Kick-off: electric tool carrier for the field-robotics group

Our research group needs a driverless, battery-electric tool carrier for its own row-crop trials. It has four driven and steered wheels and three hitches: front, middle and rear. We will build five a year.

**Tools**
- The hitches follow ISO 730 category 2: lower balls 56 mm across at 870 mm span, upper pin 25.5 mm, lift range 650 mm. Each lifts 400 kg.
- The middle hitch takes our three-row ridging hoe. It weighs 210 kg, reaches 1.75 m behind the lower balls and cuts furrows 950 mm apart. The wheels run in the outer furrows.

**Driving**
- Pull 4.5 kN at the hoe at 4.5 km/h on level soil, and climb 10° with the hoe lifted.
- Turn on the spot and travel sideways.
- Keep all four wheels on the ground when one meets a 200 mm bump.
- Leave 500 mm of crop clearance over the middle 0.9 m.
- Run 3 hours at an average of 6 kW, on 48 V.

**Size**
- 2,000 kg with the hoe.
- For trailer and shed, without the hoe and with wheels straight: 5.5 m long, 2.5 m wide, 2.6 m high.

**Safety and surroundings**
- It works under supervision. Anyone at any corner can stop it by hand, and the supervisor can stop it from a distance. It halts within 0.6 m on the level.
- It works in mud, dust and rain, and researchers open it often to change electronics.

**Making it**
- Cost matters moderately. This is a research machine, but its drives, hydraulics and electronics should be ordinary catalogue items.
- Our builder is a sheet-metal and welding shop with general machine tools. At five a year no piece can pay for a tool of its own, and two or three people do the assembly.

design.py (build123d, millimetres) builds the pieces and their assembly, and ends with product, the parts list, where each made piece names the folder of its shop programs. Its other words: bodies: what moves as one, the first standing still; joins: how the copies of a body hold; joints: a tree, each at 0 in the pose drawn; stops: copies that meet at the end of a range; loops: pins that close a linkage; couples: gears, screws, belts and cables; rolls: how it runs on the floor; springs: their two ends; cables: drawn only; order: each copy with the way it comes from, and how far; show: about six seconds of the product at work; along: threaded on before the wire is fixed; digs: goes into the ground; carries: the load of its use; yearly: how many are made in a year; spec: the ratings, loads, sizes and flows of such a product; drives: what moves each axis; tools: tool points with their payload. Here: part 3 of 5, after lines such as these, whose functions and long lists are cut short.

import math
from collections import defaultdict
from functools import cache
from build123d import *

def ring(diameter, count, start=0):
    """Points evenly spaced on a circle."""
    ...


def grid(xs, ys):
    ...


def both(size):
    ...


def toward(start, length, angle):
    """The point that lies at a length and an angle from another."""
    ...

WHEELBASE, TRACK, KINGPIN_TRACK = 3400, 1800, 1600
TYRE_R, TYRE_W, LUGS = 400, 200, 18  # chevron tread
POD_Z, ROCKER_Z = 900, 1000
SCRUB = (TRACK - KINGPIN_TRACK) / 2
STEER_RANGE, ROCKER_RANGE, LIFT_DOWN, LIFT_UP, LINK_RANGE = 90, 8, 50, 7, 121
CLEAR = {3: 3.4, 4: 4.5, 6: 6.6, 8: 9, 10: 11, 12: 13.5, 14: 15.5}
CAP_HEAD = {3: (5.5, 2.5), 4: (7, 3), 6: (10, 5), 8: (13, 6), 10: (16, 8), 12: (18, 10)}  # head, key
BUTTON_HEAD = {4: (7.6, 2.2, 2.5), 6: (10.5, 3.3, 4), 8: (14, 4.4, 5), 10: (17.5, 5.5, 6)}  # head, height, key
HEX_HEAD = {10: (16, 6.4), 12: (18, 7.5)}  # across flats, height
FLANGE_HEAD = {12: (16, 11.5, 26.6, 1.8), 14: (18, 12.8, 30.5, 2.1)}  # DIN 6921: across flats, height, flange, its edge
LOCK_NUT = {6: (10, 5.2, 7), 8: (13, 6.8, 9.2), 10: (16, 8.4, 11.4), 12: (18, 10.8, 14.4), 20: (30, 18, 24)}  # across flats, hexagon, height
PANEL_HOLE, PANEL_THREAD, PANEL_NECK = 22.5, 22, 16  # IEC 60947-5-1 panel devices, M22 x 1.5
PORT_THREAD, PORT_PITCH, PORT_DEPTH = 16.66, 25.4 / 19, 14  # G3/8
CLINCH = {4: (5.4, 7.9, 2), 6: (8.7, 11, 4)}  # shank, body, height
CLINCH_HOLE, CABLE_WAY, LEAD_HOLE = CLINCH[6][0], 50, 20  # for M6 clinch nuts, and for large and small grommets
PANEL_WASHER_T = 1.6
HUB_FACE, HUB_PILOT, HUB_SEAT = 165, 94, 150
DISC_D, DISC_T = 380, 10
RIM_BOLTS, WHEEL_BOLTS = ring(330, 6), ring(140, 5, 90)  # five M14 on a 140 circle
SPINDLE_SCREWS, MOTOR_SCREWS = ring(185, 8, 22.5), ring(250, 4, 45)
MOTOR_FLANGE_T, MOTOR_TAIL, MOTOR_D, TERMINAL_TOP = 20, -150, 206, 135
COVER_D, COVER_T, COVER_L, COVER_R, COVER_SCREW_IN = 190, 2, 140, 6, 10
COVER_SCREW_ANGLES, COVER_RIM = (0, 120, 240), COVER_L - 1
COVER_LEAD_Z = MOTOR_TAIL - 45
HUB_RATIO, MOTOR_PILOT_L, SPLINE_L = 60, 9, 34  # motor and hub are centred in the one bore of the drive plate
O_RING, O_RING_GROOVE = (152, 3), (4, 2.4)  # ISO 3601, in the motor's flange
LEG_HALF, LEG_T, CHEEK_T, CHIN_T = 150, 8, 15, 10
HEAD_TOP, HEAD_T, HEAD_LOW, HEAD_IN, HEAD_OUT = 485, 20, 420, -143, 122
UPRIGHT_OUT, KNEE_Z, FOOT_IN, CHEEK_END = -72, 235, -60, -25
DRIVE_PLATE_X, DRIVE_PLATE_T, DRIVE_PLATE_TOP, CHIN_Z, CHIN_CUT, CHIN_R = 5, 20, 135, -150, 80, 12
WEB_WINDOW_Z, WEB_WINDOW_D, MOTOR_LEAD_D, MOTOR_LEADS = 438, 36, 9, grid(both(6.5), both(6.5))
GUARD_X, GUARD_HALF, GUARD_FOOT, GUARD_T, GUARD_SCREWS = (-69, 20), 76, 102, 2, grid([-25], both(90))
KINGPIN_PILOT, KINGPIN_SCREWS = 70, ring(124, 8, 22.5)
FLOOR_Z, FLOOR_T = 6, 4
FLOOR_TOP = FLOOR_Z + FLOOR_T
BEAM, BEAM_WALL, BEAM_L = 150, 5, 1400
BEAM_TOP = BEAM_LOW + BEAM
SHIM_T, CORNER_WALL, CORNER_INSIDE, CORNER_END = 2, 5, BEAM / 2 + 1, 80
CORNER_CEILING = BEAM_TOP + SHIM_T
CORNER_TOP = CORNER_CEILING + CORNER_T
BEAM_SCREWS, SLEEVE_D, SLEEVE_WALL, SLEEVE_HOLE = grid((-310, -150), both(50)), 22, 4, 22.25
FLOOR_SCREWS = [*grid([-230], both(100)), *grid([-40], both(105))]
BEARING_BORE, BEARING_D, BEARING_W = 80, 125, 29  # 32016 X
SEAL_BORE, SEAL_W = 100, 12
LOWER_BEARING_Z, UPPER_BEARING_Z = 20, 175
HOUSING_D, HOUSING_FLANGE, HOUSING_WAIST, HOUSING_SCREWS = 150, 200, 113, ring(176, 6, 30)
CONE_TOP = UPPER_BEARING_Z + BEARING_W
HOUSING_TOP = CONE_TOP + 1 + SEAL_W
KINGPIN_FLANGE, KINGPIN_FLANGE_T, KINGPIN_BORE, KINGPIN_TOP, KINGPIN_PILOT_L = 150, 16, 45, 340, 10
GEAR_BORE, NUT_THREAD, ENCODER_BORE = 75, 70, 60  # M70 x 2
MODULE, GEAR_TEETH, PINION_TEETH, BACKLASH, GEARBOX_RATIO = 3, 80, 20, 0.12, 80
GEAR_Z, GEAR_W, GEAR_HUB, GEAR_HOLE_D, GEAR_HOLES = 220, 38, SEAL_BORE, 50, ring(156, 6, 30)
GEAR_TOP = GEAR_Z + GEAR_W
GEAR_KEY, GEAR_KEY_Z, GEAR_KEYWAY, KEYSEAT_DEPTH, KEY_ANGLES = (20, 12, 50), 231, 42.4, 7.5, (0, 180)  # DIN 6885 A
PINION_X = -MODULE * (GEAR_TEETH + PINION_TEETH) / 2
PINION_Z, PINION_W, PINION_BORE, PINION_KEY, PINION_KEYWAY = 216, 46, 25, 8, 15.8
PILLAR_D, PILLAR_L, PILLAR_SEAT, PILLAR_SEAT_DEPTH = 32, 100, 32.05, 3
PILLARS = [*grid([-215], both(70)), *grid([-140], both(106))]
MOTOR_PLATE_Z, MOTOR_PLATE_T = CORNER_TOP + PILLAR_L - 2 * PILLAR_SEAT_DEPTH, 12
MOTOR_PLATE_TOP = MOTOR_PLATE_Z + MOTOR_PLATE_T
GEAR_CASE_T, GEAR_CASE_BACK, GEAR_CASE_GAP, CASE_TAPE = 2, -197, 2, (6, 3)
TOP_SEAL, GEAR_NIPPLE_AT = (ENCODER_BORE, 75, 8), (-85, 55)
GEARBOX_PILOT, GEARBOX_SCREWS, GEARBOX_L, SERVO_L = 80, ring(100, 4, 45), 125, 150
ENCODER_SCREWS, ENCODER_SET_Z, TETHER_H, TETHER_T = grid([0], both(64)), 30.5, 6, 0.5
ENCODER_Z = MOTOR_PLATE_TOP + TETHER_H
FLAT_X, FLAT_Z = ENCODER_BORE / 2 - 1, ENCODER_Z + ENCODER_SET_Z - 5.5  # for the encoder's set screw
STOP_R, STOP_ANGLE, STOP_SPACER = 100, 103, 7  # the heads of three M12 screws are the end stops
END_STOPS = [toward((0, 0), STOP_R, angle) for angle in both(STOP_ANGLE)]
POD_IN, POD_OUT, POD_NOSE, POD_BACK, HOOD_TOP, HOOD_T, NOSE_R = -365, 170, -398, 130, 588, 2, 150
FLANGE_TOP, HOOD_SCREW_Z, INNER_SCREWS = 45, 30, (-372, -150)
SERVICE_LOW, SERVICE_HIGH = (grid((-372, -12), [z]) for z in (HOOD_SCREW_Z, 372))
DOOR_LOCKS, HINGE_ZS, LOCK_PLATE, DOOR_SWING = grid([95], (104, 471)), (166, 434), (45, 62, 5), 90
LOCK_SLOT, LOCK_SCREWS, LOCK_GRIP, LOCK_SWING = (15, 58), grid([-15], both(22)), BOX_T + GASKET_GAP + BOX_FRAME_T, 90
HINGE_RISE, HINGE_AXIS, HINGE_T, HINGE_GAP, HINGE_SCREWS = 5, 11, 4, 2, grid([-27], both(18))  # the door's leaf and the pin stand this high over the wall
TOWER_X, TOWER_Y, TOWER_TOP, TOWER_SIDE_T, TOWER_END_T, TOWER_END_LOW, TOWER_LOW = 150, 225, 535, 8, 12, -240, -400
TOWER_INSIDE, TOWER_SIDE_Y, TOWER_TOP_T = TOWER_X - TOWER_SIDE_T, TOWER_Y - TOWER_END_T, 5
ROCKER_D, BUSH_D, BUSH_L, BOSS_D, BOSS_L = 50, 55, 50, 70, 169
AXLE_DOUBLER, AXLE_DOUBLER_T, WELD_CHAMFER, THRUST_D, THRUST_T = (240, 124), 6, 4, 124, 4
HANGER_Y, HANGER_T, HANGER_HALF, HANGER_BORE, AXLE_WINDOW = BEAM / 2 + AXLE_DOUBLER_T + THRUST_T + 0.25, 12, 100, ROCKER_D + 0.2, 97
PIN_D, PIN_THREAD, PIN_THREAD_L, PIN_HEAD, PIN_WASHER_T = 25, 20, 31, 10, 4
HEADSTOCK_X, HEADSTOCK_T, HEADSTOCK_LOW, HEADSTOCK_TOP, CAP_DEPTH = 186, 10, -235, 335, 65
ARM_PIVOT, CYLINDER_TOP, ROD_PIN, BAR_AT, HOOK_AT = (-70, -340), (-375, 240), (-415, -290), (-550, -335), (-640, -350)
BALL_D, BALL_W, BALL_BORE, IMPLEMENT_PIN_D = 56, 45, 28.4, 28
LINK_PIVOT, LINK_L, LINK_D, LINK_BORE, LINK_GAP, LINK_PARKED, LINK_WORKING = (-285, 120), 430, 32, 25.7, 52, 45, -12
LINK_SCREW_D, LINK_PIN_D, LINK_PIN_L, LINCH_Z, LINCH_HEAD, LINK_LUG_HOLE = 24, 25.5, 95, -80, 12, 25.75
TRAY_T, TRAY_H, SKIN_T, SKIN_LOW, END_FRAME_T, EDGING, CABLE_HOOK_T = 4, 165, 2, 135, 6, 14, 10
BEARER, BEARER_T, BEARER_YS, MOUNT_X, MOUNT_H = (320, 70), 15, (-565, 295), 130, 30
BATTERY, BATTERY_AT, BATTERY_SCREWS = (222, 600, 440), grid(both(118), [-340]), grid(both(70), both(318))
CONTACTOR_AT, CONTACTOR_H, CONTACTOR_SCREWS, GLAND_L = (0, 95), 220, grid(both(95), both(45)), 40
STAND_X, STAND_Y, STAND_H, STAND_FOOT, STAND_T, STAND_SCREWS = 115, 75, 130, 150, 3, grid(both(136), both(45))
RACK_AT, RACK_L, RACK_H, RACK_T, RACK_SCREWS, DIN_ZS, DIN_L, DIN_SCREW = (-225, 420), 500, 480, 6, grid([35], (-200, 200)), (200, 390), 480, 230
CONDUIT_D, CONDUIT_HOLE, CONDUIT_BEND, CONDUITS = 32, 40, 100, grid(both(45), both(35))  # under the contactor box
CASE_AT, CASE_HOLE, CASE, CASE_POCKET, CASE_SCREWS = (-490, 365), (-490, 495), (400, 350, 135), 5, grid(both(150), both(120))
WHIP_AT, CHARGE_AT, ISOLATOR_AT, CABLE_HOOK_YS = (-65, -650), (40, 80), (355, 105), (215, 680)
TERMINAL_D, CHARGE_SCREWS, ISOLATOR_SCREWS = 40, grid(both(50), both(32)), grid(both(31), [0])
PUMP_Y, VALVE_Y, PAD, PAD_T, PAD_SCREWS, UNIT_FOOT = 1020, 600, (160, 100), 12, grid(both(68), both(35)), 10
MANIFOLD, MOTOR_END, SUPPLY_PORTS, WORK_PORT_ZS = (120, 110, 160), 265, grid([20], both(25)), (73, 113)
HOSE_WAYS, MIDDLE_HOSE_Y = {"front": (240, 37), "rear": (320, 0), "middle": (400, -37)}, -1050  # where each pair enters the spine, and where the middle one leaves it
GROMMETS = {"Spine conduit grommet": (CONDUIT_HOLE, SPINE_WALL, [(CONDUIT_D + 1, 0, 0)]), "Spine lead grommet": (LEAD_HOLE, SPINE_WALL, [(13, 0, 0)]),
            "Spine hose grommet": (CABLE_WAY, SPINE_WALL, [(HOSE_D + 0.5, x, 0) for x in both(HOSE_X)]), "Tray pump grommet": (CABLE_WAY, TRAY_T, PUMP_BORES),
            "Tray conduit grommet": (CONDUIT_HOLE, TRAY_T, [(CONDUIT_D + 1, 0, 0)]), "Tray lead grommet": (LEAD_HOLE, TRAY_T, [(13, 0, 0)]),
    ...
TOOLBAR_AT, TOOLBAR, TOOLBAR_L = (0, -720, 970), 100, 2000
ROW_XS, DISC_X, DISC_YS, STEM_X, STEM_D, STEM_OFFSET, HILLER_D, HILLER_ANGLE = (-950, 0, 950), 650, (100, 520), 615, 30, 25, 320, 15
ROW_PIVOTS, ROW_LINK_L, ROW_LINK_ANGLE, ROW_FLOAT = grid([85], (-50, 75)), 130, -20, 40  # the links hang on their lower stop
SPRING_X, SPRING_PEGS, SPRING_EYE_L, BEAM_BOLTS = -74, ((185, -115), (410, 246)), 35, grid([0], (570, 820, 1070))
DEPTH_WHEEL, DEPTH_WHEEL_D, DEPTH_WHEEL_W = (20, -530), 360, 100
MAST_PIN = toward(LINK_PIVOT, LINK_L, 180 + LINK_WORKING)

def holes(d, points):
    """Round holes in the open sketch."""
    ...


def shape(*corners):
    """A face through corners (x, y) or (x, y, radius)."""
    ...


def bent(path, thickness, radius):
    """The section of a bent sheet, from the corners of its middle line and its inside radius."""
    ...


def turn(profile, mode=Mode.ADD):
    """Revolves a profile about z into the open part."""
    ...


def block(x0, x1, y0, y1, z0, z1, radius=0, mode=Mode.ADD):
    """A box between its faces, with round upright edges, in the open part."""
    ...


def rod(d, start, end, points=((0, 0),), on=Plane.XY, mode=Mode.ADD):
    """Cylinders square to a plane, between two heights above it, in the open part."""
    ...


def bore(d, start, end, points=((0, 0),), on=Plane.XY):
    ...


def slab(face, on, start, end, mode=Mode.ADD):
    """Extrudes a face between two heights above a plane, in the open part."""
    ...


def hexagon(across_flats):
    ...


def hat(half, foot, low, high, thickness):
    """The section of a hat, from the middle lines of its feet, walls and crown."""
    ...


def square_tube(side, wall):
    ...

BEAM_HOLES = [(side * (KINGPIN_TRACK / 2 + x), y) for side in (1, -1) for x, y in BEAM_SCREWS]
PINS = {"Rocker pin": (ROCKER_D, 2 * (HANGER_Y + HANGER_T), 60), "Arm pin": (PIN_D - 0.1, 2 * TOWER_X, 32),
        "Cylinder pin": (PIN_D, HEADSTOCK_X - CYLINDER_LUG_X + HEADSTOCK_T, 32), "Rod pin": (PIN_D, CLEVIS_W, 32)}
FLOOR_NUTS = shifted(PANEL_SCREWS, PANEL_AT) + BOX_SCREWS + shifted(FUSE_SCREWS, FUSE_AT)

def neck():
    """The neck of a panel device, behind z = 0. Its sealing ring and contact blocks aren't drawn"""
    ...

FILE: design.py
@cache
def make_radio_case():
    length, height, depth = CASE
    with BuildPart() as case:
        block(*both(length / 2), *both(height / 2), 0, depth, 30)
        fillet(case.edges().group_by(Axis.Z)[-1], 18)
        block(*both(length / 2 + 6), *both(height / 2 + 6), 70, 90, 34)  # rim of the lid
        for y in both(70):
            block(-length / 2 - 10, length / 2 + 10, y - 20, y + 20, 40, 100, 4)  # catches and hinges
        block(-70, 70, height / 2, height / 2 + 18, 30, 60, 4)  # handle
        bore(6, 0, 14, CASE_SCREWS)
        bore(28, 0, CASE_POCKET, [(CASE_HOLE[0] - CASE_AT[0], CASE_HOLE[1] - CASE_AT[1])])
    return case.part


@cache
def make_whip_aerial():
    with BuildPart() as aerial:
        turn([(0, 0), (15, 0), (15, 6), (4, 14), (1.5, 16), (1.5, 160), (0, 160)])
        neck()
    return aerial.part


@cache
def make_charge_socket():
    with BuildPart() as socket:
        block(-70, 70, -50, 50, 0, 50, 10)
        block(-85, 85, 50, 54, 0, 75)  # rain hood
        rod(TERMINAL_D, -PANEL_NECK, 0)
        bore(6, 0, 14, CHARGE_SCREWS)
    return socket.part


@cache
def make_socket_cap():
    with BuildPart() as cap:
        turn([(0, 50), (32, 50), (32, 72, 5), (0, 72)])
    return cap.part


@cache
def make_isolator():
    with BuildPart() as isolator:
        turn([(0, 0), (26, 0), (26, 22, 3), (10, 22), (10, 44), (0, 44)])
        block(-14, 14, -190, 14, 34, 44, 10)
        rod(40, 20, 60, [(0, -190)])
        block(-40, 40, -26, 26, 0, 14, 12)
        rod(TERMINAL_D, -PANEL_NECK, 0)
        bore(6, 0, 13, ISOLATOR_SCREWS)
    return isolator.part


@cache
def make_rubber_mount():
    with BuildPart() as mount:
        rod(60, 0, MOUNT_H)
        rod(10, -30, 0)
        bore(10, MOUNT_H - 14, MOUNT_H)
    return mount.part


@cache
def make_battery():
    width, length, height = BATTERY
    with BuildPart() as battery:
        block(*both(width / 2), *both(length / 2), 8, height, 8)
        for x in {x for x, _ in BATTERY_SCREWS}:
            block(x - 18, x + 18, *both(length / 2 + 32), 0, 8)
        rod(24, height, height + 18, grid(both(50), [250]))  # terminals
        for y in both(170):  # lifting eyes
            block(-25, 25, y - 3, y + 3, height, height + 40)
        bore(24, *both(length / 2), [(0, height + 20)], Plane.XZ)
        bore(CLEAR[8], 0, 8, BATTERY_SCREWS)
    return battery.part


@cache
def make_contactor_stand():
    """Leaves room for hand and spanner at the glands under the contactor box"""
    with BuildPart() as stand:
        slab(hat(STAND_X, STAND_FOOT, STAND_T / 2, STAND_H - STAND_T / 2, STAND_T), Plane.XZ, *both(STAND_Y))
        for d, points in ((CLEAR[6], STAND_SCREWS), (CLINCH_HOLE, CONTACTOR_SCREWS), (CABLE_WAY, CONDUITS)):
            bore(d, 0, STAND_H, points)
    return stand.part


@cache
def make_contactor_box():
    with BuildPart() as box:
        block(*both(105), *both(55), 0, 6, 5)
        block(*both(82), *both(65), 0, CONTACTOR_H, 6)
        rod(46, -GLAND_L, 0, CONDUITS)  # M40 glands
        bore(CLEAR[6], 0, 6, CONTACTOR_SCREWS)
    return box.part


WORK_PORTS = grid([z for _, z in HOSE_WAYS.values()], WORK_PORT_ZS)


def manifold(supply_side):
    """A block on a foot that fits the pump pads, with its pressure and tank ports, in the open part."""
    length, width, depth = MANIFOLD
    block(*both(PAD[0] / 2), *both(PAD[1] / 2), 0, UNIT_FOOT, 8)
    block(*both(length / 2), *both(width / 2), 0, depth, 3)
    bore(CLEAR[8], 0, UNIT_FOOT, PAD_SCREWS)
    bore(PORT_THREAD, depth - PORT_DEPTH, depth, [(supply_side * x, y) for x, y in SUPPLY_PORTS])


@cache
def make_valve_block():
    """For each hitch a spool with float, a load-holding valve and a relief for the push down"""
    length, width, _ = MANIFOLD
    with BuildPart() as valves:
        manifold(1)
        bore(PORT_THREAD, -length / 2, PORT_DEPTH - length / 2, WORK_PORTS, Plane.YZ)
        rod(32, width / 2, width / 2 + 45, grid((-38, 0, 38), (60, 120)), Plane.XZ)  # solenoids
    return valves.part


@cache
def make_power_unit():
    """Tank, pump block, and motor with its start contactor, along x"""
    half, axis = MANIFOLD[0] / 2, MANIFOLD[2] - 75
    with BuildPart() as unit:
        manifold(-1)
        for d, start, end in ((150, -half - 270, -half - 20), (70, -half - 20, half + 20), (130, half + 20, MOTOR_END - 25)):
            rod(d, start, end, [(0, axis)], Plane.YZ)
        block(MOTOR_END - 25, MOTOR_END, -35, 55, axis - 40, axis + 20, 4)
        rod(36, 70, 110, on=Plane(origin=(-200, 0, axis), x_dir=(1, 0, 0), z_dir=(0, 1, 1)))  # filler
    return unit.part


@cache
def make_rail_plate():
    half = RACK_T / 2
    with BuildPart() as plate:
        slab(bent([(55, half), (-half, half), (-half, RACK_H)], RACK_T, 2 * RACK_T), Plane.XZ, *both(RACK_L / 2))
        bore(CLEAR[6], 0, RACK_T, RACK_SCREWS)
        bore(4, -RACK_T, 0, grid(both(DIN_SCREW), DIN_ZS), Plane.YZ)
        bore(CABLE_WAY, -RACK_T, 0, [(ISOLATOR_AT[0] - RACK_AT[1], ISOLATOR_AT[1] - TRAY_T)], Plane.YZ)
    return plate.part


@cache
def make_din_rail():
    """EN 60715 rail, 35 x 7.5."""
    half = [(13.5, 0), (13.5, 6.5), (17.5, 6.5), (17.5, 7.5), (12.5, 7.5), (12.5, 1)]
    with BuildPart() as rail:
        slab(shape(*half, *[(-y, z) for y, z in half[::-1]]), Plane.YZ, *both(DIN_L / 2))
        bore(CLEAR[4], 0, 1, grid(both(DIN_SCREW), [0]))
    return rail.part


# rail devices: width, height, depth, rail, place along it
DEVICES = {"Converter 24 V": (85, 125, 115, 0, -170), "Converter 12 V": (55, 125, 105, 0, -85), "Safety relay": (45, 100, 115, 0, -20), "Controller": (190, 100, 90, 0, 115),
           "Computer": (200, 130, 70, 1, -110), "Satellite receiver": (100, 110, 45, 1, 60), "Router": (85, 110, 45, 1, 170)}


@cache
def make_device(name):
    width, height, depth = DEVICES[name][:3]
    with BuildPart() as device:
        block(*both(width / 2), *both(height / 2), 4, depth, 3)
        block(*both(width), *both(17.5), 6.5, 7.5, mode=Mode.SUBTRACT)
        block(*both(width), *both(16.9), 4, 6.5, mode=Mode.SUBTRACT)
        for side in (1, -1):
            block(*both(width), side * 18.7, side * 21, 4, 22, mode=Mode.SUBTRACT)  # frees the spring catch
        for side in (1, -1):
            block(*both(width / 2 - 5), side * (height / 2 - 20), side * (height / 2 - 6), depth, depth + 8)  # terminal strips
    return device.part


# ================================================================ implement: a bought three-row ridging hoe
def from_hitch(point):
    """A point of the middle hitch as (y, z) about the toolbar."""
    return (-WHEELBASE / 2 - point[0] - TOOLBAR_AT[1], ROCKER_Z + point[1] - TOOLBAR_AT[2])


@cache
def make_toolbar():
    with BuildPart() as bar:
        slab(square_tube(TOOLBAR, 4), Plane.YZ, *both(TOOLBAR_L / 2))
    return bar.part


@cache
def make_implement_clevis():
    (y, z), half = from_hitch(HOOK_AT), TOOLBAR / 2
    with BuildPart() as clevis:
        slab(shape((-half, half), (-half - 30, half), (y - 32, z + 15, 22), (y + 5, z - 40, 22), (half, -half - 40), (half, -half), (-half, -half)), Plane.YZ, *both(LINK_GAP / 2 + HEADSTOCK_T))
        block(*both(LINK_GAP / 2), y - 60, y + 200, z - 60, z + 190, mode=Mode.SUBTRACT)
        bore(BALL_BORE, *both(LINK_GAP), [(y, z)], Plane.YZ)
    return clevis.part


@cache
def make_implement_mast():
    (y, z), half = from_hitch(MAST_PIN), TOOLBAR / 2
    with BuildPart() as mast:
        slab(shape((-half, -half), (y - 38, z - 5, 22), (y + 8, z + 40, 22), (half - 10, half + 30), (half - 10, half), (-half, half)), Plane.YZ, *both(LINK_GAP / 2 + HEADSTOCK_T))
        block(*both(LINK_GAP / 2), y - 60, y + 150, z - 160, z + 60, mode=Mode.SUBTRACT)
        bore(LINK_BORE, *both(LINK_GAP), [(y, z)], Plane.YZ)
    return mast.part


@cache
def make_implement_pin():
    """Lower pin of ISO 730 category 2, drawn with the linch pin at its end as a collar"""
    grip = LINK_GAP / 2 + HEADSTOCK_T
    with BuildPart() as pin:
        rod(IMPLEMENT_PIN_D, -grip - 22, grip, on=Plane.YZ)
        for start, end in ((grip, grip + 10), (-grip - 11, -grip)):
            rod(38, start, end, on=Plane.YZ)
    return pin.part


ROW_LINK_R, ROW_LINK_HALF, ROW_PIN_D = 20, 25, 20
ROW_ENDS = [toward(at, ROW_LINK_L, ROW_LINK_ANGLE) for at in ROW_PIVOTS]
ROW_STOPS = [toward(toward(ROW_PIVOTS[0], 40, angle), ROW_LINK_R + 6, angle + side) for angle, side in ((ROW_LINK_ANGLE, -90), (ROW_LINK_ANGLE + ROW_FLOAT, 90))]


def spring_peg(at, root):
    """A headed peg from this x outward, in the open part."""
    rod(20, SPRING_X - 6, root, [at], Plane.YZ)
    rod(30, SPRING_X - 10, SPRING_X - 6, [at], Plane.YZ)


@cache
def make_row_head():
    """Clamped to the toolbar; it carries the two links, their stops and the spring's lower end."""
    half, (y, z) = TOOLBAR / 2, SPRING_PEGS[0]
    with BuildPart() as head:
        block(-50, 140, -half - 8, half, -140, -half)  # clamp
        block(-50, 50, half, 125, -140, 135)
        block(*both(ROW_LINK_HALF + 0.1), half + 10, 125, -140, 125, mode=Mode.SUBTRACT)
        slab(shape((125, -140), (y + 20, z - 25, 15), (y + 20, z + 20, 15), (125, -half)), Plane.YZ, -50, -42)
        rod(ROW_PIN_D, -54, 54, ROW_PIVOTS, Plane.YZ)
        rod(12, -50, 50, ROW_STOPS, Plane.YZ)
        spring_peg(SPRING_PEGS[0], -50)
    return head.part


@cache
def make_row_link():
    """From its first pin along y."""
    with BuildPart() as link:
        with BuildSketch(Plane.YZ):
            SlotCenterPoint((ROW_LINK_L / 2, 0), (ROW_LINK_L, 0), 2 * ROW_LINK_R)
            holes(ROW_PIN_D + 0.1, [(0, 0), (ROW_LINK_L, 0)])
        extrude(amount=ROW_LINK_HALF, both=True)
    return link.part


@cache
def make_row_frame():
    """Floats on the links, so that its wheel sets the depth of its tools."""
    (wheel_y, wheel_z), fork = DEPTH_WHEEL, DEPTH_WHEEL_W / 2 + 6
    with BuildPart() as frame:
        slab(shape((180, 146), (390, 270), (440, 270), (440, 225), (235, 64), (235, -190), (180, -190)), Plane.YZ, -40, 40)
        block(*both(ROW_LINK_HALF + 0.1), 180, 230, -135, 70, mode=Mode.SUBTRACT)
        rod(ROW_PIN_D, -40, 40, ROW_ENDS, Plane.YZ)
        block(-25, 25, 235, 1260, -165, -75)  # beam
        block(-130, 130, 640, 690, -160, -110)
        slab(shape((180, -190), (235, -190), (wheel_y + 70, -330), (wheel_y + 10, -330)), Plane.YZ, -20, 20)
        slab(shape((wheel_y, -328), (wheel_y + 90, -328), (wheel_y + 25, wheel_z - 25, 15), (wheel_y - 22, wheel_z - 25, 15)), Plane.YZ, *both(fork + 8))
        block(*both(fork), wheel_y - 60, wheel_y + 120, wheel_z - 40, -338, mode=Mode.SUBTRACT)
        rod(24, -fork - 22, fork + 22, [DEPTH_WHEEL], Plane.YZ)
        spring_peg(SPRING_PEGS[1], -40)
    return frame.part


@cache
def make_hoe_bolt():
    """What stands out of a clamp bolt."""
    with BuildPart() as bolt:
        rod(16, 0, 18)
        slab(hexagon(24), Plane.XY, 18, 28)
    return bolt.part


@cache
def make_row_spring():
    """Tension spring that pulls the row down. Its coils are drawn as ribs on a tube"""
    length, coils = math.dist(*SPRING_PEGS) - 2 * SPRING_EYE_L, 44
    ribs = [(r, length * (k + share) / coils) for k in range(coils) for r, share in ((15, 0), (18, 0.3), (18, 0.7))]
    with BuildPart() as spring:
        turn([(12, 0), *ribs, (15, length), (12, length)])
    return spring.part


@cache
def make_spring_eye():
    """End plug of the spring, about its peg; the thread that is screwed into the coils isn't drawn"""
    with BuildPart() as eye:
        rod(30, *both(2.5), on=Plane.YZ)
        turn([(0, 12), (2.5, 12), (15, SPRING_EYE_L - 6), (15, SPRING_EYE_L), (0, SPRING_EYE_L)])
        bore(20, *both(2.5), on=Plane.YZ)
    return eye.part


@cache
def make_depth_rim():
    hub = DEPTH_WHEEL_W / 2 + 5.5
    with BuildPart() as rim:
        turn([(12.05, -hub), (30, -hub), (30, -12), (125, -12), (138, -48), (146, -48), (146, 48), (138, 48), (125, 12), (30, 12), (30, hub), (12.05, hub)])
        bore(30, -20, 20, ring(160, 5))
    return rim.part


@cache
def make_depth_tyre():
    r, half = DEPTH_WHEEL_D / 2, DEPTH_WHEEL_W / 2
    with BuildPart() as tyre:
        revolve(Plane.XZ * shape((146, -half), (r, -half, 22), (r, half, 22), (146, half)), Axis.Z)
    return tyre.part


@cache
def make_hoe_tine():
    with BuildPart() as tine:
        slab(shape((-20, 0), (20, 0), (20, -490, 60), (-45, -560), (-60, -552), (-20, -480, 40)), Plane.YZ, -8, 8)
    return tine.part


@cache
def make_ridger():
    """Shank, share and two mouldboards, from the beam's underside."""
    with BuildPart() as ridger:
        block(-12, 12, 150, 205, -330, 195)
        slab(shape((150, -300), (205, -330), (30, -470), (-20, -420)), Plane.YZ, -12, 12)
        with BuildSketch(Plane.XY.offset(-600)):
            add(shape((0, -250), (85, -60), (0, -120), (-85, -60)))
        with BuildSketch(Plane.XY.offset(-440)):
            add(shape((0, -70), (70, 30), (0, 10), (-70, 30)))
        loft()
        for side in (1, -1):
            root, tip = (Plane(origin=(side * x, y, 0), x_dir=(0, 1, 0), z_dir=(1, 0, 0)) for x, y in ((4, -20), (330, 270)))
            middle = Plane(origin=(side * 150, 90, 0), x_dir=(0, 1, 0), z_dir=(1, 0, 0))
            loft([plane * shape((low_y, low), (low_y + 9, low), (9, high), (0, high))
                  for plane, low_y, low, high in ((root, -30, -500, -270), (middle, -45, -480, -235), (tip, -10, -270, -195))])
    return ridger.part


@cache
def make_disc_arm():
    """Each stem is set for height and angle in a clamp, on either side of the arm."""
    half, stem = TOOLBAR / 2, STEM_X - DISC_X
    with BuildPart() as arm:
        block(-45, 45, -half - 8, half + 20, -half - 50, -half)
        block(-20, 20, half, DISC_YS[1] + 40, -half - 50, -half - 10)
        for y in DISC_YS:
            block(stem - 25, -stem + 25, y - 25, y + 25, -half - 50, -half - 10, 6)
        bore(STEM_D, -half - 50, -half - 10, grid(both(stem), DISC_YS))
    return arm.part


@cache
def make_hiller_disc():
    """A dished disc with its hub."""
    r = HILLER_D / 2
    with BuildPart() as disc:
        with BuildSketch(Plane.XZ):
            with BuildLine():
                ThreePointArc((0, 0), (r / 2, -8), (r - 8, -29))
                Line((r - 8, -29), (r, -36))  # the bevel of its edge
                ThreePointArc((r, -36), (r / 2, -12), (0, -4))
                Line((0, -4), (0, 0))
            make_face()
        revolve(axis=Axis.Z)
        rod(70, -12, 2)
        bore(30.1, -12, 2)
    return disc.part


@cache
def make_disc_stem():
    with BuildPart() as stem:
        turn([(0, -18), (24, -18, 2), (24, -12.2), (15, -12.2), (15, 2.2), (35, 2.2), (35, 44), (0, 44)])
        rod(STEM_D, -570, 0, [(0, STEM_OFFSET)], Plane.XZ)
    return stem.part


# ================================================================ standard parts
@cache
def make_screw(kind, d, length):
    with BuildPart() as screw:
        turn([(0, -length), (d / 2, -length, 0.12 * min(d, 5)), (d / 2, 0), (0, 0)])
        if kind == "ISO4017":
            slab(hexagon(HEX_HEAD[d][0]), Plane.XY, 0, HEX_HEAD[d][1])
        elif kind == "DIN6921":
            flats, height, flange, edge = FLANGE_HEAD[d]
            turn([(0, 0), (flange / 2, 0), (flange / 2, edge), (0.45 * flats, 2 * edge), (0, 2 * edge)])
            slab(hexagon(flats), Plane.XY, 0, height)
        else:
            if kind == "ISO4762":
                (head, key), height = CAP_HEAD[d], d
                turn([(0, 0), (head / 2, 0), (head / 2, height, 0.09 * d), (0, height)])
            else:
                head, height, key = BUTTON_HEAD[d]
                turn([(0, 0), (head / 2, 0), (head / 2, 0.15 * height), (0.42 * head, 0.55 * height), (0.62 * key, height), (0, height)])
            slab(hexagon(key), Plane.XY, 0.45 * height, height, Mode.SUBTRACT)
    return screw.part


@cache
def make_lock_nut(d):
    flats, hexagon_h, height = LOCK_NUT[d]
    with BuildPart() as nut:
        slab(hexagon(flats), Plane.XY, 0, hexagon_h)
        turn([(0, hexagon_h), (0.47 * flats, hexagon_h), (0.4 * flats, height), (0, height)])
        bore(d, 0, height)
    return nut.part


@cache
def make_clinch_nut(d=6):
    """The shank lies in the sheet, under z = 0."""
    shank, body, height = CLINCH[d]
    with BuildPart() as nut:
        turn([(d / 2, -0.9), (shank / 2, -0.9), (shank / 2, 0), (body / 2, 0), (body / 2, height), (d / 2, height)])
    return nut.part


@cache
def make_grease_nipple():
    with BuildPart() as nipple:
        turn([(0, -6), (5, -6, 0.6), (5, 0), (2.4, 0), (2.4, 7), (3.25, 9), (2, 11.5), (0, 11.5)])
        slab(hexagon(11), Plane.XY, 0, 4)
    return nipple.part

@cache
def make_washer(inside, outside, thick):
    with BuildPart() as washer:
        turn([(inside / 2, 0), (outside / 2, 0), (outside / 2, thick), (inside / 2, thick)])
    return washer.part


@cache
def make_set_screw():
    with BuildPart() as screw:
        turn([(0, -8), (2, -8, 0.7), (2, 0), (0, 0)])
        slab(hexagon(2), Plane.XY, -2.5, 0, Mode.SUBTRACT)
    return screw.part


@cache
def make_grommet(name):
    """Pushed in from above; the wall lies under z = 0."""
    hole, wall, bores = GROMMETS[name]
    r = hole / 2
    with BuildPart() as grommet:
        turn([(0, 2), (r + 2.5, 2, 1), (r + 2.5, 0), (r, 0), (r, -wall), (r + 0.6, -wall), (r - 1, -wall - 4), (0, -wall - 4)])
        for d, *at in bores:
            bore(d, -wall - 4, 2, [at])
    return grommet.part


# ================================================================ layout: where each copy stands, what it moves with, how it goes in
X, Y, Z = Vector(1, 0, 0), Vector(0, 1, 0), Vector(0, 0, 1)
WORLD = Location()
SCREW_KINDS = {"Cap screw": "ISO4762", "Button screw": "ISO7380", "Bolt": "ISO4017"}
spots, bodies = defaultdict(list), defaultdict(list, frame=[])
joins, joints, couples, loops, stops, springs, drives, cables, tools, order, wheels = ([] for _ in range(11))


def point(frame, *at):
    return tuple(round(v, 3) for v in (frame * Pos(*at)).position)


def heading(frame, way):
    return tuple(round(v, 5) for v in (frame * Pos(way)).position - frame.position)


def facing(at, way, x_way=None):
    """A place whose z points along a way."""
    return Location(Plane(origin=at, x_dir=x_way or (Y if abs(way.X) > 0.9 else X), z_dir=way))


def on_yz(x):
    """For a flat piece that is drawn in y and z and fills x upward from here."""
    return facing((x, 0, 0), X)


def on_xz(y, thick=0, hand=1):
    """For a flat piece that is drawn in x and z and fills y upward from here; turned over for the other hand."""
    return facing((0, y + thick, 0), -Y) if hand > 0 else facing((0, y, 0), Y, -X)


def on_xy(z, thick, hand):
    return Pos(0, 0, z) if hand > 0 else facing((0, 0, z + thick), -Z, -X)


class Bench:
    """One place of assembly: its frame, the body that its pieces move with, and its list of steps."""

    def __init__(self, frame, body, steps=None):
        self.frame, self.body, self.steps = frame, body, [] if steps is None else steps

    def on(self, body=None, frame=WORLD):
        return Bench(self.frame * frame, body or self.body, self.steps)

    def aside(self, body=None, frame=WORLD):
        return Bench(self.frame * frame, body or self.body)

    def copy(self, piece, at=WORLD, body=None):
        spots[piece].append(self.frame * at)
        bodies[body or self.body].append(name := f"{piece}-{len(spots[piece])}")
        return name

    def step(self, names, way, travel, then=(), **more):
        """The way out of its place: straight on, and then further moves."""
        if then:
            self.steps.append({"put": names, "path": [heading(self.frame, move) for move in (way * travel, *then)], **more})
        else:
            self.steps.append({"put": names, "from": heading(self.frame, way), "travel": travel, **more} if self.steps else {"put": names})

    def put(self, piece, at=WORLD, way=Z, travel=60, body=None, then=(), **joined):
        name = self.copy(piece, at, body)
        self.step([name], way, travel, then)
        joins.extend([name, other, how] for how, others in joined.items() for other in ([others] if isinstance(others, str) else others))
        return name

    def many(self, piece, points, way, travel, then=()):
        names = [self.copy(piece, facing(p, way)) for p in points]
        self.step(names, way, travel, then)
        return names

    def screws(self, piece, points, way, then=()):
        return self.many(piece, points, way, int(piece.rpartition("x")[2]) + 5, then)

    def washed(self, piece, points, way):
        """Screws on large washers."""
        self.many("Panel washer", points, way, 10)
        self.screws(piece, [Vector(p) + way * PANEL_WASHER_T for p in points], way)

    def device(self, piece, at, way, wall, x_way=None, nut="Panel nut", via=None):
        """A panel device with its nut behind the wall; in a control box the nut comes through the door."""
        self.put(piece, facing(at, way, x_way), way, 30)
        behind = Vector(at) - way * wall
        self.put(nut, facing(behind, -way), -way, 20, then=(via - behind + way * 20, Y * 200) if via else ())

    def flanged(self, pieces, at, wall, pattern, screw, then=()):
        """A unit on a wall, held by screws from behind."""
        unit = self.on(frame=at)
        unit.step([unit.copy(piece) for piece in pieces], Z, 30)
        unit.screws(screw, level(pattern, -wall), -Z, then)

    def sheet(self, piece, nuts, at=WORLD, way=Z, travel=60, kind="Clinch nut", **joined):
        """A sheet whose clinch nuts, given as points and the side they stand on, are pressed in first."""
        press = self.aside()
        name = press.put(piece, at, **joined)
        for points, side in nuts:
            joins.extend([nut, name, "press"] for nut in press.many(kind, points, side, 10))
        self.take(f"{name} with its nuts", press, way, travel)
        return name

    def pin(self, piece, at, way, body=None, then=(), nut_then=(), x_way=None):
        """A pivot pin whose head bears at a point, with its washer and lock nut."""
        d, grip, _ = PINS[piece]
        name = self.put(piece, facing(at, way, x_way), way, grip + PIN_THREAD_L + 5, body, then)
        far, washer = Vector(at) - way * grip, "Large washer" if d == ROCKER_D else "Pin washer"
        self.put(washer, facing(far, -way), -way, PIN_THREAD_L + 2, body, nut_then)
        self.put("Lock nut M20", facing(far - way * PIN_WASHER_T, -way), -way, PIN_THREAD_L, body, nut_then)
        return name

    def link_pin(self, at, then=()):
        """A pin through the lugs of a top link, which comes out by hand."""
        place = facing((-LINK_GAP / 2 - HEADSTOCK_T, *at), -X, -Y)
        name = self.put("Link pin", place, -X, LINK_PIN_L + 2, then=then)
        self.put("Linch pin", place, -Y, 60, then=then[-2:], clamp=name)
        self.put("Linch ring", place, X, 12, then=(Y * -60, *then[-2:]))  # folded down over the pin's end
        return name

    def take(self, name, group, way, travel, then=()):
        self.steps.append({"group": name, "steps": group.steps})
        if len(self.steps) > 1:
            self.step(["@" + name], way, travel, then)
        else:
            self.steps.append({"put": ["@" + name]})

    def hinge(self, name, on, moves, at, axis, **more):
        joints.append({"name": name, "type": "hinge", "on": on, "moves": moves, "at": point(self.frame, *at), "axis": heading(self.frame, axis), **more})

    def path(self, *points, body=None):
        return [(body or self.body, Vector(point(self.frame, *p))) for p in points]


def level(points, z):
    return [(x, y, z) for x, y in points]


def cable(d, finish, path, radius=None):
    """A cable along a path of corners, each rounded to the radius (four diameters if none is given) or as far as its straights allow."""
    radius, points = radius or 4 * d, [p for _, p in path]
    ways = [(b - a).normalized() for a, b in zip(points, points[1:])]
    needs = [0, *[radius * math.tan(math.radians(a.get_angle(b)) / 2) for a, b in zip(ways, ways[1:])], 0]
    room = [min(1, 0.98 * (b - a).length / max(m + n, 1e-6)) for a, b, m, n in zip(points, points[1:], needs, needs[1:])]
    through = [(path[0][0], points[0], ways[0])]
    for k in range(1, len(path) - 1):
        cut = needs[k] * min(room[k - 1], room[k])
        ends = [(points[k] - ways[k - 1] * cut, ways[k - 1]), (points[k] + ways[k] * cut, ways[k])] if cut > 0.5 else [(points[k], ways[k])]
        through += [(path[k][0], p, w) for p, w in ends if (p - through[-1][1]).length > 4]
    through = [t for t in through if (t[1] - points[-1]).length > 4] + [(path[-1][0], points[-1], ways[-1])]
    cables.append({"d": d, "finish": finish, "through": [[body, [round(v, 2) for v in p], [round(v, 4) for v in w]] for body, p, w in through]})


def weld_tower(tower, front):
    """Returns the sides, and the two end plates that the spine passes through."""
    side = "Front tower side" if front else "Tower side"
    first = tower.put(side, on_yz(-TOWER_X))
    ends = [tower.put("Tower end", on_xz(y, TOWER_END_T), way, 60, weld=first) for y, way in ((-TOWER_Y, -Y), (TOWER_SIDE_Y, Y))]
    # the hangers are welded on a mandrel through their bores
    hangers = [] if front else [tower.put("Axle hanger", on_xz(y, HANGER_T), X, 300, weld=first) for y in (-HANGER_Y - HANGER_T, HANGER_Y)]
    ties = [] if front else [tower.put("Hanger tie", Pos(0, 0, HANGER_HALF), X, 300, weld=[first, *hangers])]
    sides = [first, tower.put(side, on_yz(TOWER_INSIDE), X, 60, weld=ends + hangers + ties)]
    tower.put("Tower top", Pos(0, 0, TOWER_TOP - TOWER_TOP_T), Z, 60, weld=sides + ends)
    return sides, ends


def fit_axle(tower, name, body, sides):
    """The front axle is welded into its tower; the rear one rocks."""
    axle, rocks = tower.aside(body), body != tower.body
    beams = [axle.put("Axle beam", Rot(0, 0, 180)) if rocks else axle.put("Front axle beam")]
    if rocks:
        boss = axle.put("Axle boss", facing((0, 0, 0), Y), X, BOSS_D, weld=beams[0])
        beams.append(axle.put("Axle beam", way=X, weld=[beams[0], boss]))
    for (x, _), sleeve in zip(BEAM_HOLES, axle.many("Beam spacer", level(BEAM_HOLES, 0), Z, BEAM + 5)):
        joins.append([sleeve, beams[-1] if x > 0 else beams[0], "weld"])
    if not rocks:
        tower.take(f"{name} axle", axle, X, 900)
        joins.extend([beams[0], side, "weld"] for side in sides)
        return
    for way in (Y, -Y):
        axle.put("Axle doubler", facing(way * (BEAM / 2), way), way, 20, weld=[*beams, boss])
    for way in (Y, -Y):
        axle.put("Rocker bush", facing(way * (BOSS_L / 2), way), way, BUSH_L + 5, press=boss)
        axle.put("Thrust washer", facing(way * (BEAM / 2 + AXLE_DOUBLER_T), way), way, 20)
    tower.take(f"{name} axle", axle, X, 900)
    tower.pin("Rocker pin", (0, HANGER_Y + HANGER_T, 0), Y, then=(Y * 160, X * 320))
    tower.many("Grease nipple", [(0, HANGER_Y + HANGER_T + PIN_HEAD, 0)], Y, 140)
    tower.hinge("rocker", tower.body, body, (0, 0, 0), Y, range=both(ROCKER_RANGE), holds_by="load")  # follows the ground
    stops.extend({"joint": "rocker", "at": end, "between": [beams[0], sides[0]]} for end in both(ROCKER_RANGE))


def build_leg(leg, name):
    """The welded leg with hub, motor and kingpin; returns the copy of the kingpin."""
    plate = leg.put("Drive plate", on_yz(DRIVE_PLATE_X))
    web = leg.put("Leg web", way=-X, weld=plate)
    head = leg.put("Leg head", Pos(0, 0, HEAD_TOP - HEAD_T), weld=web)
    cheeks = [leg.put("Leg cheek", on_xz(y, CHEEK_T), way, weld=[plate, web, head]) for y, way in ((-LEG_HALF - CHEEK_T, -Y), (LEG_HALF, Y))]
    leg.put("Leg chin", way=-Z, travel=160, weld=[plate, *cheeks])
    leg.put("Inner skirt", Pos(0, 0, HEAD_LOW) * on_yz(HEAD_IN), -X, weld=[head, *cheeks])
    leg.put("Outer skirt", Pos(0, 0, HEAD_LOW) * on_yz(HEAD_OUT - LEG_T), X, weld=[head, *cheeks])
    leg.put("Leg grommet", facing((UPRIGHT_OUT, 0, WEB_WINDOW_Z), X), X, 20, snap=web)
    kingpin = leg.put("Kingpin", Pos(0, 0, POD_Z - TYRE_R))
    under = (Z * -60, X * 300)
    leg.screws("Cap screw M12x35", level(KINGPIN_SCREWS, HEAD_TOP - HEAD_T), -Z, under)
    leg.put("Kingpin plug", facing((0, 0, HEAD_TOP - KINGPIN_PILOT_L), -Z), -Z, 40, then=under, press=kingpin)
    leg.put("Lead guard", way=-Z, travel=20, then=under)
    leg.screws("Button screw M6x12", level(GUARD_SCREWS, HEAD_TOP - HEAD_T - GUARD_T), -Z, under)

    axle, wheel, rotor = leg.on(frame=on_yz(0)), f"{name} wheel", f"{name} wheel rotor"
    hub = [axle.copy("Hub spindle"), axle.copy("Hub case", body=wheel), axle.copy("Hub sun", body=rotor)]
    axle.step(hub, Z, 60)
    axle.screws("Cap screw M12x35", level(SPINDLE_SCREWS, DRIVE_PLATE_X), -Z)
    bench = axle.aside()
    motor = [bench.copy("Wheel motor stator"), bench.copy("Wheel motor rotor", body=rotor), bench.copy("Wheel brake"), bench.copy("Wheel encoder")]
    bench.step(motor, -Z, 0)
    bench.put("O-ring", Pos(0, 0, DRIVE_PLATE_X - O_RING_GROOVE[1] + O_RING[1] / 2))
    axle.take(f"{name} wheel motor", bench, -Z, 200)
    axle.screws("Cap screw M10x35", level(MOTOR_SCREWS, DRIVE_PLATE_X - MOTOR_FLANGE_T), -Z)
    cover = axle.put("Brake cover", Pos(0, 0, MOTOR_TAIL - COVER_L), -Z, 150)
    axle.put("Brake grommet", facing((-COVER_D / 2, 0, COVER_LEAD_Z), -X), -X, 15, snap=cover)
    for angle in COVER_SCREW_ANGLES:
        axle.on(frame=Rot(0, 0, angle)).screws("Button screw M6x12", [(COVER_D / 2, 0, MOTOR_TAIL - COVER_SCREW_IN)], X)
    couples.append({"follows": rotor, "drive": wheel, "ratio": -HUB_RATIO, "between": [hub[2], hub[1]], "unit": True})
    # 3 kW motor, 14 N m rated and 25 N m at the controller's current limit, through 60:1 at 93 %: the four pull 7.8 kN all day, at 1.5 m/s
    drives.append({"joint": wheel, "by": motor[:2], "rated": 780, "peak": 1400, "speed": 215, "brake": True})
    return kingpin


def fit_corner(corner, name):
    """Corner plates, steering head, leg and wheel. Here x is outboard."""
    leg_body, pinion_body, rotor_body, wheel_body = (f"{name} {part}" for part in ("leg", "pinion", "steering rotor", "wheel"))
    socket = corner.aside()
    lower = socket.put("Lower corner plate", Pos(0, 0, FLOOR_TOP))
    walls = [socket.put("Corner side", on_xz(y, CORNER_WALL), weld=lower) for y in (-CORNER_INSIDE - CORNER_WALL, CORNER_INSIDE)]
    walls.append(socket.put("Corner end", on_yz(CORNER_END), weld=[lower, *walls]))
    upper = socket.put("Upper corner plate", Pos(0, 0, CORNER_CEILING), weld=walls)
    corner.take(f"{name} corner", socket, X, 270)
    corner.put("Corner shim", Pos(0, 0, BEAM_TOP), -X, 255)
    corner.screws("Cap screw M12x180", level(BEAM_SCREWS, CORNER_TOP), Z)
    yield

    cartridge = corner.aside()
    housing = cartridge.put("Bearing housing")

    def bearing(bench, at, way, travel):
        cup, cone = bench.copy("Bearing cup", at), bench.copy("Bearing cone", at, leg_body)
        bench.step([cup, cone], way, travel)
        joins.append([cup, housing, "press"])
        return cone

    lower_cone = bearing(cartridge, facing((0, 0, LOWER_BEARING_Z + BEARING_W), -Z), -Z, 60)
    cartridge.put("Lip seal", Pos(0, 0, FLOOR_Z + 1), -Z, 30, press=housing)
    corner.take(f"{name} bearings", cartridge, Z, 220)
    corner.screws("Cap screw M10x25", level(HOUSING_SCREWS, CONE_TOP), Z)
    corner.put("Case tape", Pos(0, 0, CORNER_TOP), glue=upper)

    leg = corner.aside(leg_body, Pos(0, 0, TYRE_R - POD_Z))
    kingpin = build_leg(leg, name)
    corner.take(leg_body, leg, -Z, 350)
    joins.append([lower_cone, kingpin, "press"])
    turning = corner.on(leg_body)
    turning.put("Bearing spacer", Pos(0, 0, LOWER_BEARING_Z + BEARING_W), travel=300)
    bearing(corner, Pos(0, 0, UPPER_BEARING_Z), Z, 170)
    for angle in KEY_ANGLES:
        turning.on(frame=Rot(0, 0, angle)).put("Gear key", facing((GEAR_BORE / 2 - KEYSEAT_DEPTH, 0, GEAR_KEY_Z), X), X, KEYSEAT_DEPTH + 1, then=[Z * 140])
    corner.put("Lip seal", Pos(0, 0, HOUSING_TOP - SEAL_W), Z, 140, press=housing)
    gear = turning.put("Steering wheel", Pos(0, 0, GEAR_Z), travel=140)
    turning.many("Stop spacer", [(STOP_R, 0, GEAR_TOP)], Z, 20)
    turning.screws("Cap screw M12x20", [(STOP_R, 0, GEAR_TOP + STOP_SPACER)], Z)
    turning.put("Kingpin nut", Pos(0, 0, GEAR_TOP), travel=90)

    top = corner.aside()
    plate = top.put("Motor plate", Pos(0, 0, MOTOR_PLATE_Z))
    top.put("Gear case", Pos(0, 0, CORNER_TOP + GEAR_CASE_GAP), -Z, weld=plate)
    top.put("Top seal", Pos(0, 0, MOTOR_PLATE_Z + 2), Z, 20, press=plate)
    top.many("Grease nipple", [(*GEAR_NIPPLE_AT, MOTOR_PLATE_TOP)], Z, 15)
    top.many("Stop spacer", level(END_STOPS, MOTOR_PLATE_Z), -Z, 20)
    top.screws("Cap screw M12x20", level(END_STOPS, MOTOR_PLATE_Z - STOP_SPACER), -Z)
    servo = top.on(frame=Pos(PINION_X, 0, MOTOR_PLATE_TOP))
    half_tooth = Rot(0, 0, 180 / PINION_TEETH)
    unit = [servo.copy("Steering gearbox"), servo.copy("Gearbox output", half_tooth, pinion_body), servo.copy("Servo stator", Rot(0, 0, -90)), servo.copy("Servo rotor", body=rotor_body)]
    servo.step(unit, Z, 90)
    servo.screws("Cap screw M10x25", level(GEARBOX_SCREWS, -MOTOR_PLATE_T), -Z)
    shaft = top.on(pinion_body, Pos(PINION_X, 0, PINION_Z))
    pinion = shaft.put("Steering pinion", half_tooth, -Z)
    shaft.put("Pinion washer", Pos(0, 0, -3), -Z)
    shaft.screws("Button screw M10x20", [(0, 0, -3)], -Z)
    corner.many("Pillar", level(PILLARS, CORNER_TOP - PILLAR_SEAT_DEPTH), Z, 100)
    corner.take(f"{name} steering motor", top, Z, 160)
    corner.screws("Cap screw M12x120", level(PILLARS, MOTOR_PLATE_TOP), Z)
    at = Pos(0, 0, ENCODER_Z)
    corner.step([corner.copy("Steering encoder", at), corner.copy("Encoder tether", at), corner.copy("Encoder ring", at, leg_body)], Z, 60)
    turning.put("Set screw", facing((FLAT_X + 8, 0, ENCODER_Z + ENCODER_SET_Z), X), X, 15)
    corner.screws("Button screw M6x10", level(ENCODER_SCREWS, MOTOR_PLATE_TOP + TETHER_T), Z)
    turning.put("Kingpin bush", Pos(0, 0, KINGPIN_TOP), travel=20, press=kingpin)

    wheel = corner.aside(wheel_body, Pos(0, 0, TYRE_R - POD_Z) * on_yz(0))
    forward = Pos(0, 0, SCRUB) * (Rot(0, 0, 0) if heading(corner.frame, X)[0] > 0 else Rot(0, 180, 0))
    tyre = wheel.copy("Tyre", forward)
    wheel.step([tyre, wheel.copy("Rim", Pos(0, 0, SCRUB))], Z, 0)
    wheel.put("Wheel disc", Pos(0, 0, HUB_FACE))
    wheel.screws("Flange bolt M12x25", level(RIM_BOLTS, HUB_FACE + DISC_T), Z)
    corner.take(wheel_body, wheel, X, 250)
    Bench(wheel.frame, wheel_body, corner.steps).screws("Flange bolt M14x30", level(WHEEL_BOLTS, HUB_FACE + DISC_T), Z)

    steering, up = f"{name} steering", (0, 0, TYRE_R - POD_Z)
    roll = X if heading(corner.frame, X)[0] > 0 else -X
    corner.hinge(steering, corner.body, leg_body, (0, 0, 0), Z, range=both(STEER_RANGE))
    corner.hinge(pinion_body, corner.body, pinion_body, (PINION_X, 0, PINION_Z), Z)
    corner.hinge(rotor_body, corner.body, rotor_body, (PINION_X, 0, MOTOR_PLATE_TOP), Z)
    corner.hinge(wheel_body, leg_body, wheel_body, (SCRUB, *up[1:]), roll)
    corner.hinge(f"{wheel_body} rotor", leg_body, f"{wheel_body} rotor", up, roll)
    couples.append({"follows": pinion_body, "drive": steering, "ratio": -GEAR_TEETH / PINION_TEETH, "between": [pinion, gear]})
    couples.append({"follows": rotor_body, "drive": pinion_body, "ratio": GEARBOX_RATIO, "between": [unit[3], unit[1]], "unit": True})
    # 750 W servo, 2.4 N m rated and 4.8 N m at the drive's current limit, through 320:1 at 85 %
    drives.append({"joint": steering, "by": unit[2:], "rated": 650, "peak": 1300, "speed": 45, "brake": True})
    wheels.append([wheel_body, tyre])
    yield


def fit_pod_floor(pod, hand, side):
    inner, outer = POD_IN + HOOD_T + FLOOR_T, POD_OUT - HOOD_T - FLOOR_T
    pod.sheet(f"Pod floor {side}", [([(hand * x, y, FLOOR_Z) for x, y in FLOOR_NUTS], -Z), ([(hand * inner, y, HOOD_SCREW_Z) for y in INNER_SCREWS], X * hand),
                                   ([(hand * outer, y, z) for y, z in SERVICE_LOW], X * -hand)], way=-Z)
    pod.screws("Button screw M8x16", [(hand * x, y, FLOOR_Z) for x, y in FLOOR_SCREWS], -Z)


def hang_door(wall, door, name, leaf, hinges, locks, screw, gasket, first=None):
    """Welds the hinges to a door, screws it on and fits its locks; hinges and locks are given as places, and the door comes from where its locks face."""
    bases, leaves, way = [], [], Vector(heading(locks[0], Z))
    for at in hinges:
        hinge = door.on(frame=at)
        bases.append(hinge.copy("Hinge base", body=wall.body))
        leaves.append(hinge.copy("Hinge leaf"))
        hinge.step([bases[-1], leaves[-1]], Z, 30)
        joins.append([leaves[-1], leaf, "weld"])
    wall.take(name, door, way, 80)
    for at in hinges:
        wall.on(frame=at).screws(screw, level(HINGE_SCREWS, HINGE_T), Z)
    unlocked = {}
    for k, at in enumerate(locks, 1):
        lock, joint = wall.on(door.body, at), f"{name} lock {k}"
        pair = [lock.copy("Lock cam", body=joint), lock.copy("Lock plate")]
        lock.step(pair, Z, 30, turn={"at": point(lock.frame, 0, 0, 0), "axis": heading(lock.frame, Z), "angle": LOCK_SWING})  # the tongue passes the door's slot
        lock.screws("Button screw M4x10", level(LOCK_SCREWS, LOCK_PLATE[2]), Z)
        lock.hinge(joint, door.body, joint, (0, 0, 0), Z, range=(0, LOCK_SWING), holds_by=pair)
        stops.extend({"joint": joint, "at": end, "between": pair} for end in (0, LOCK_SWING))
        unlocked[joint] = LOCK_SWING
    wall.on(frame=hinges[0]).hinge(name, wall.body, door.body, (0, 0, HINGE_AXIS), -Y, range=(0, DOOR_SWING), after={**unlocked, **(first or {})}, holds_by="hand")
    stops.extend([{"joint": name, "at": 0, "between": [leaf, gasket]}, {"joint": name, "at": DOOR_SWING, "between": [leaves[0], bases[0]]}])
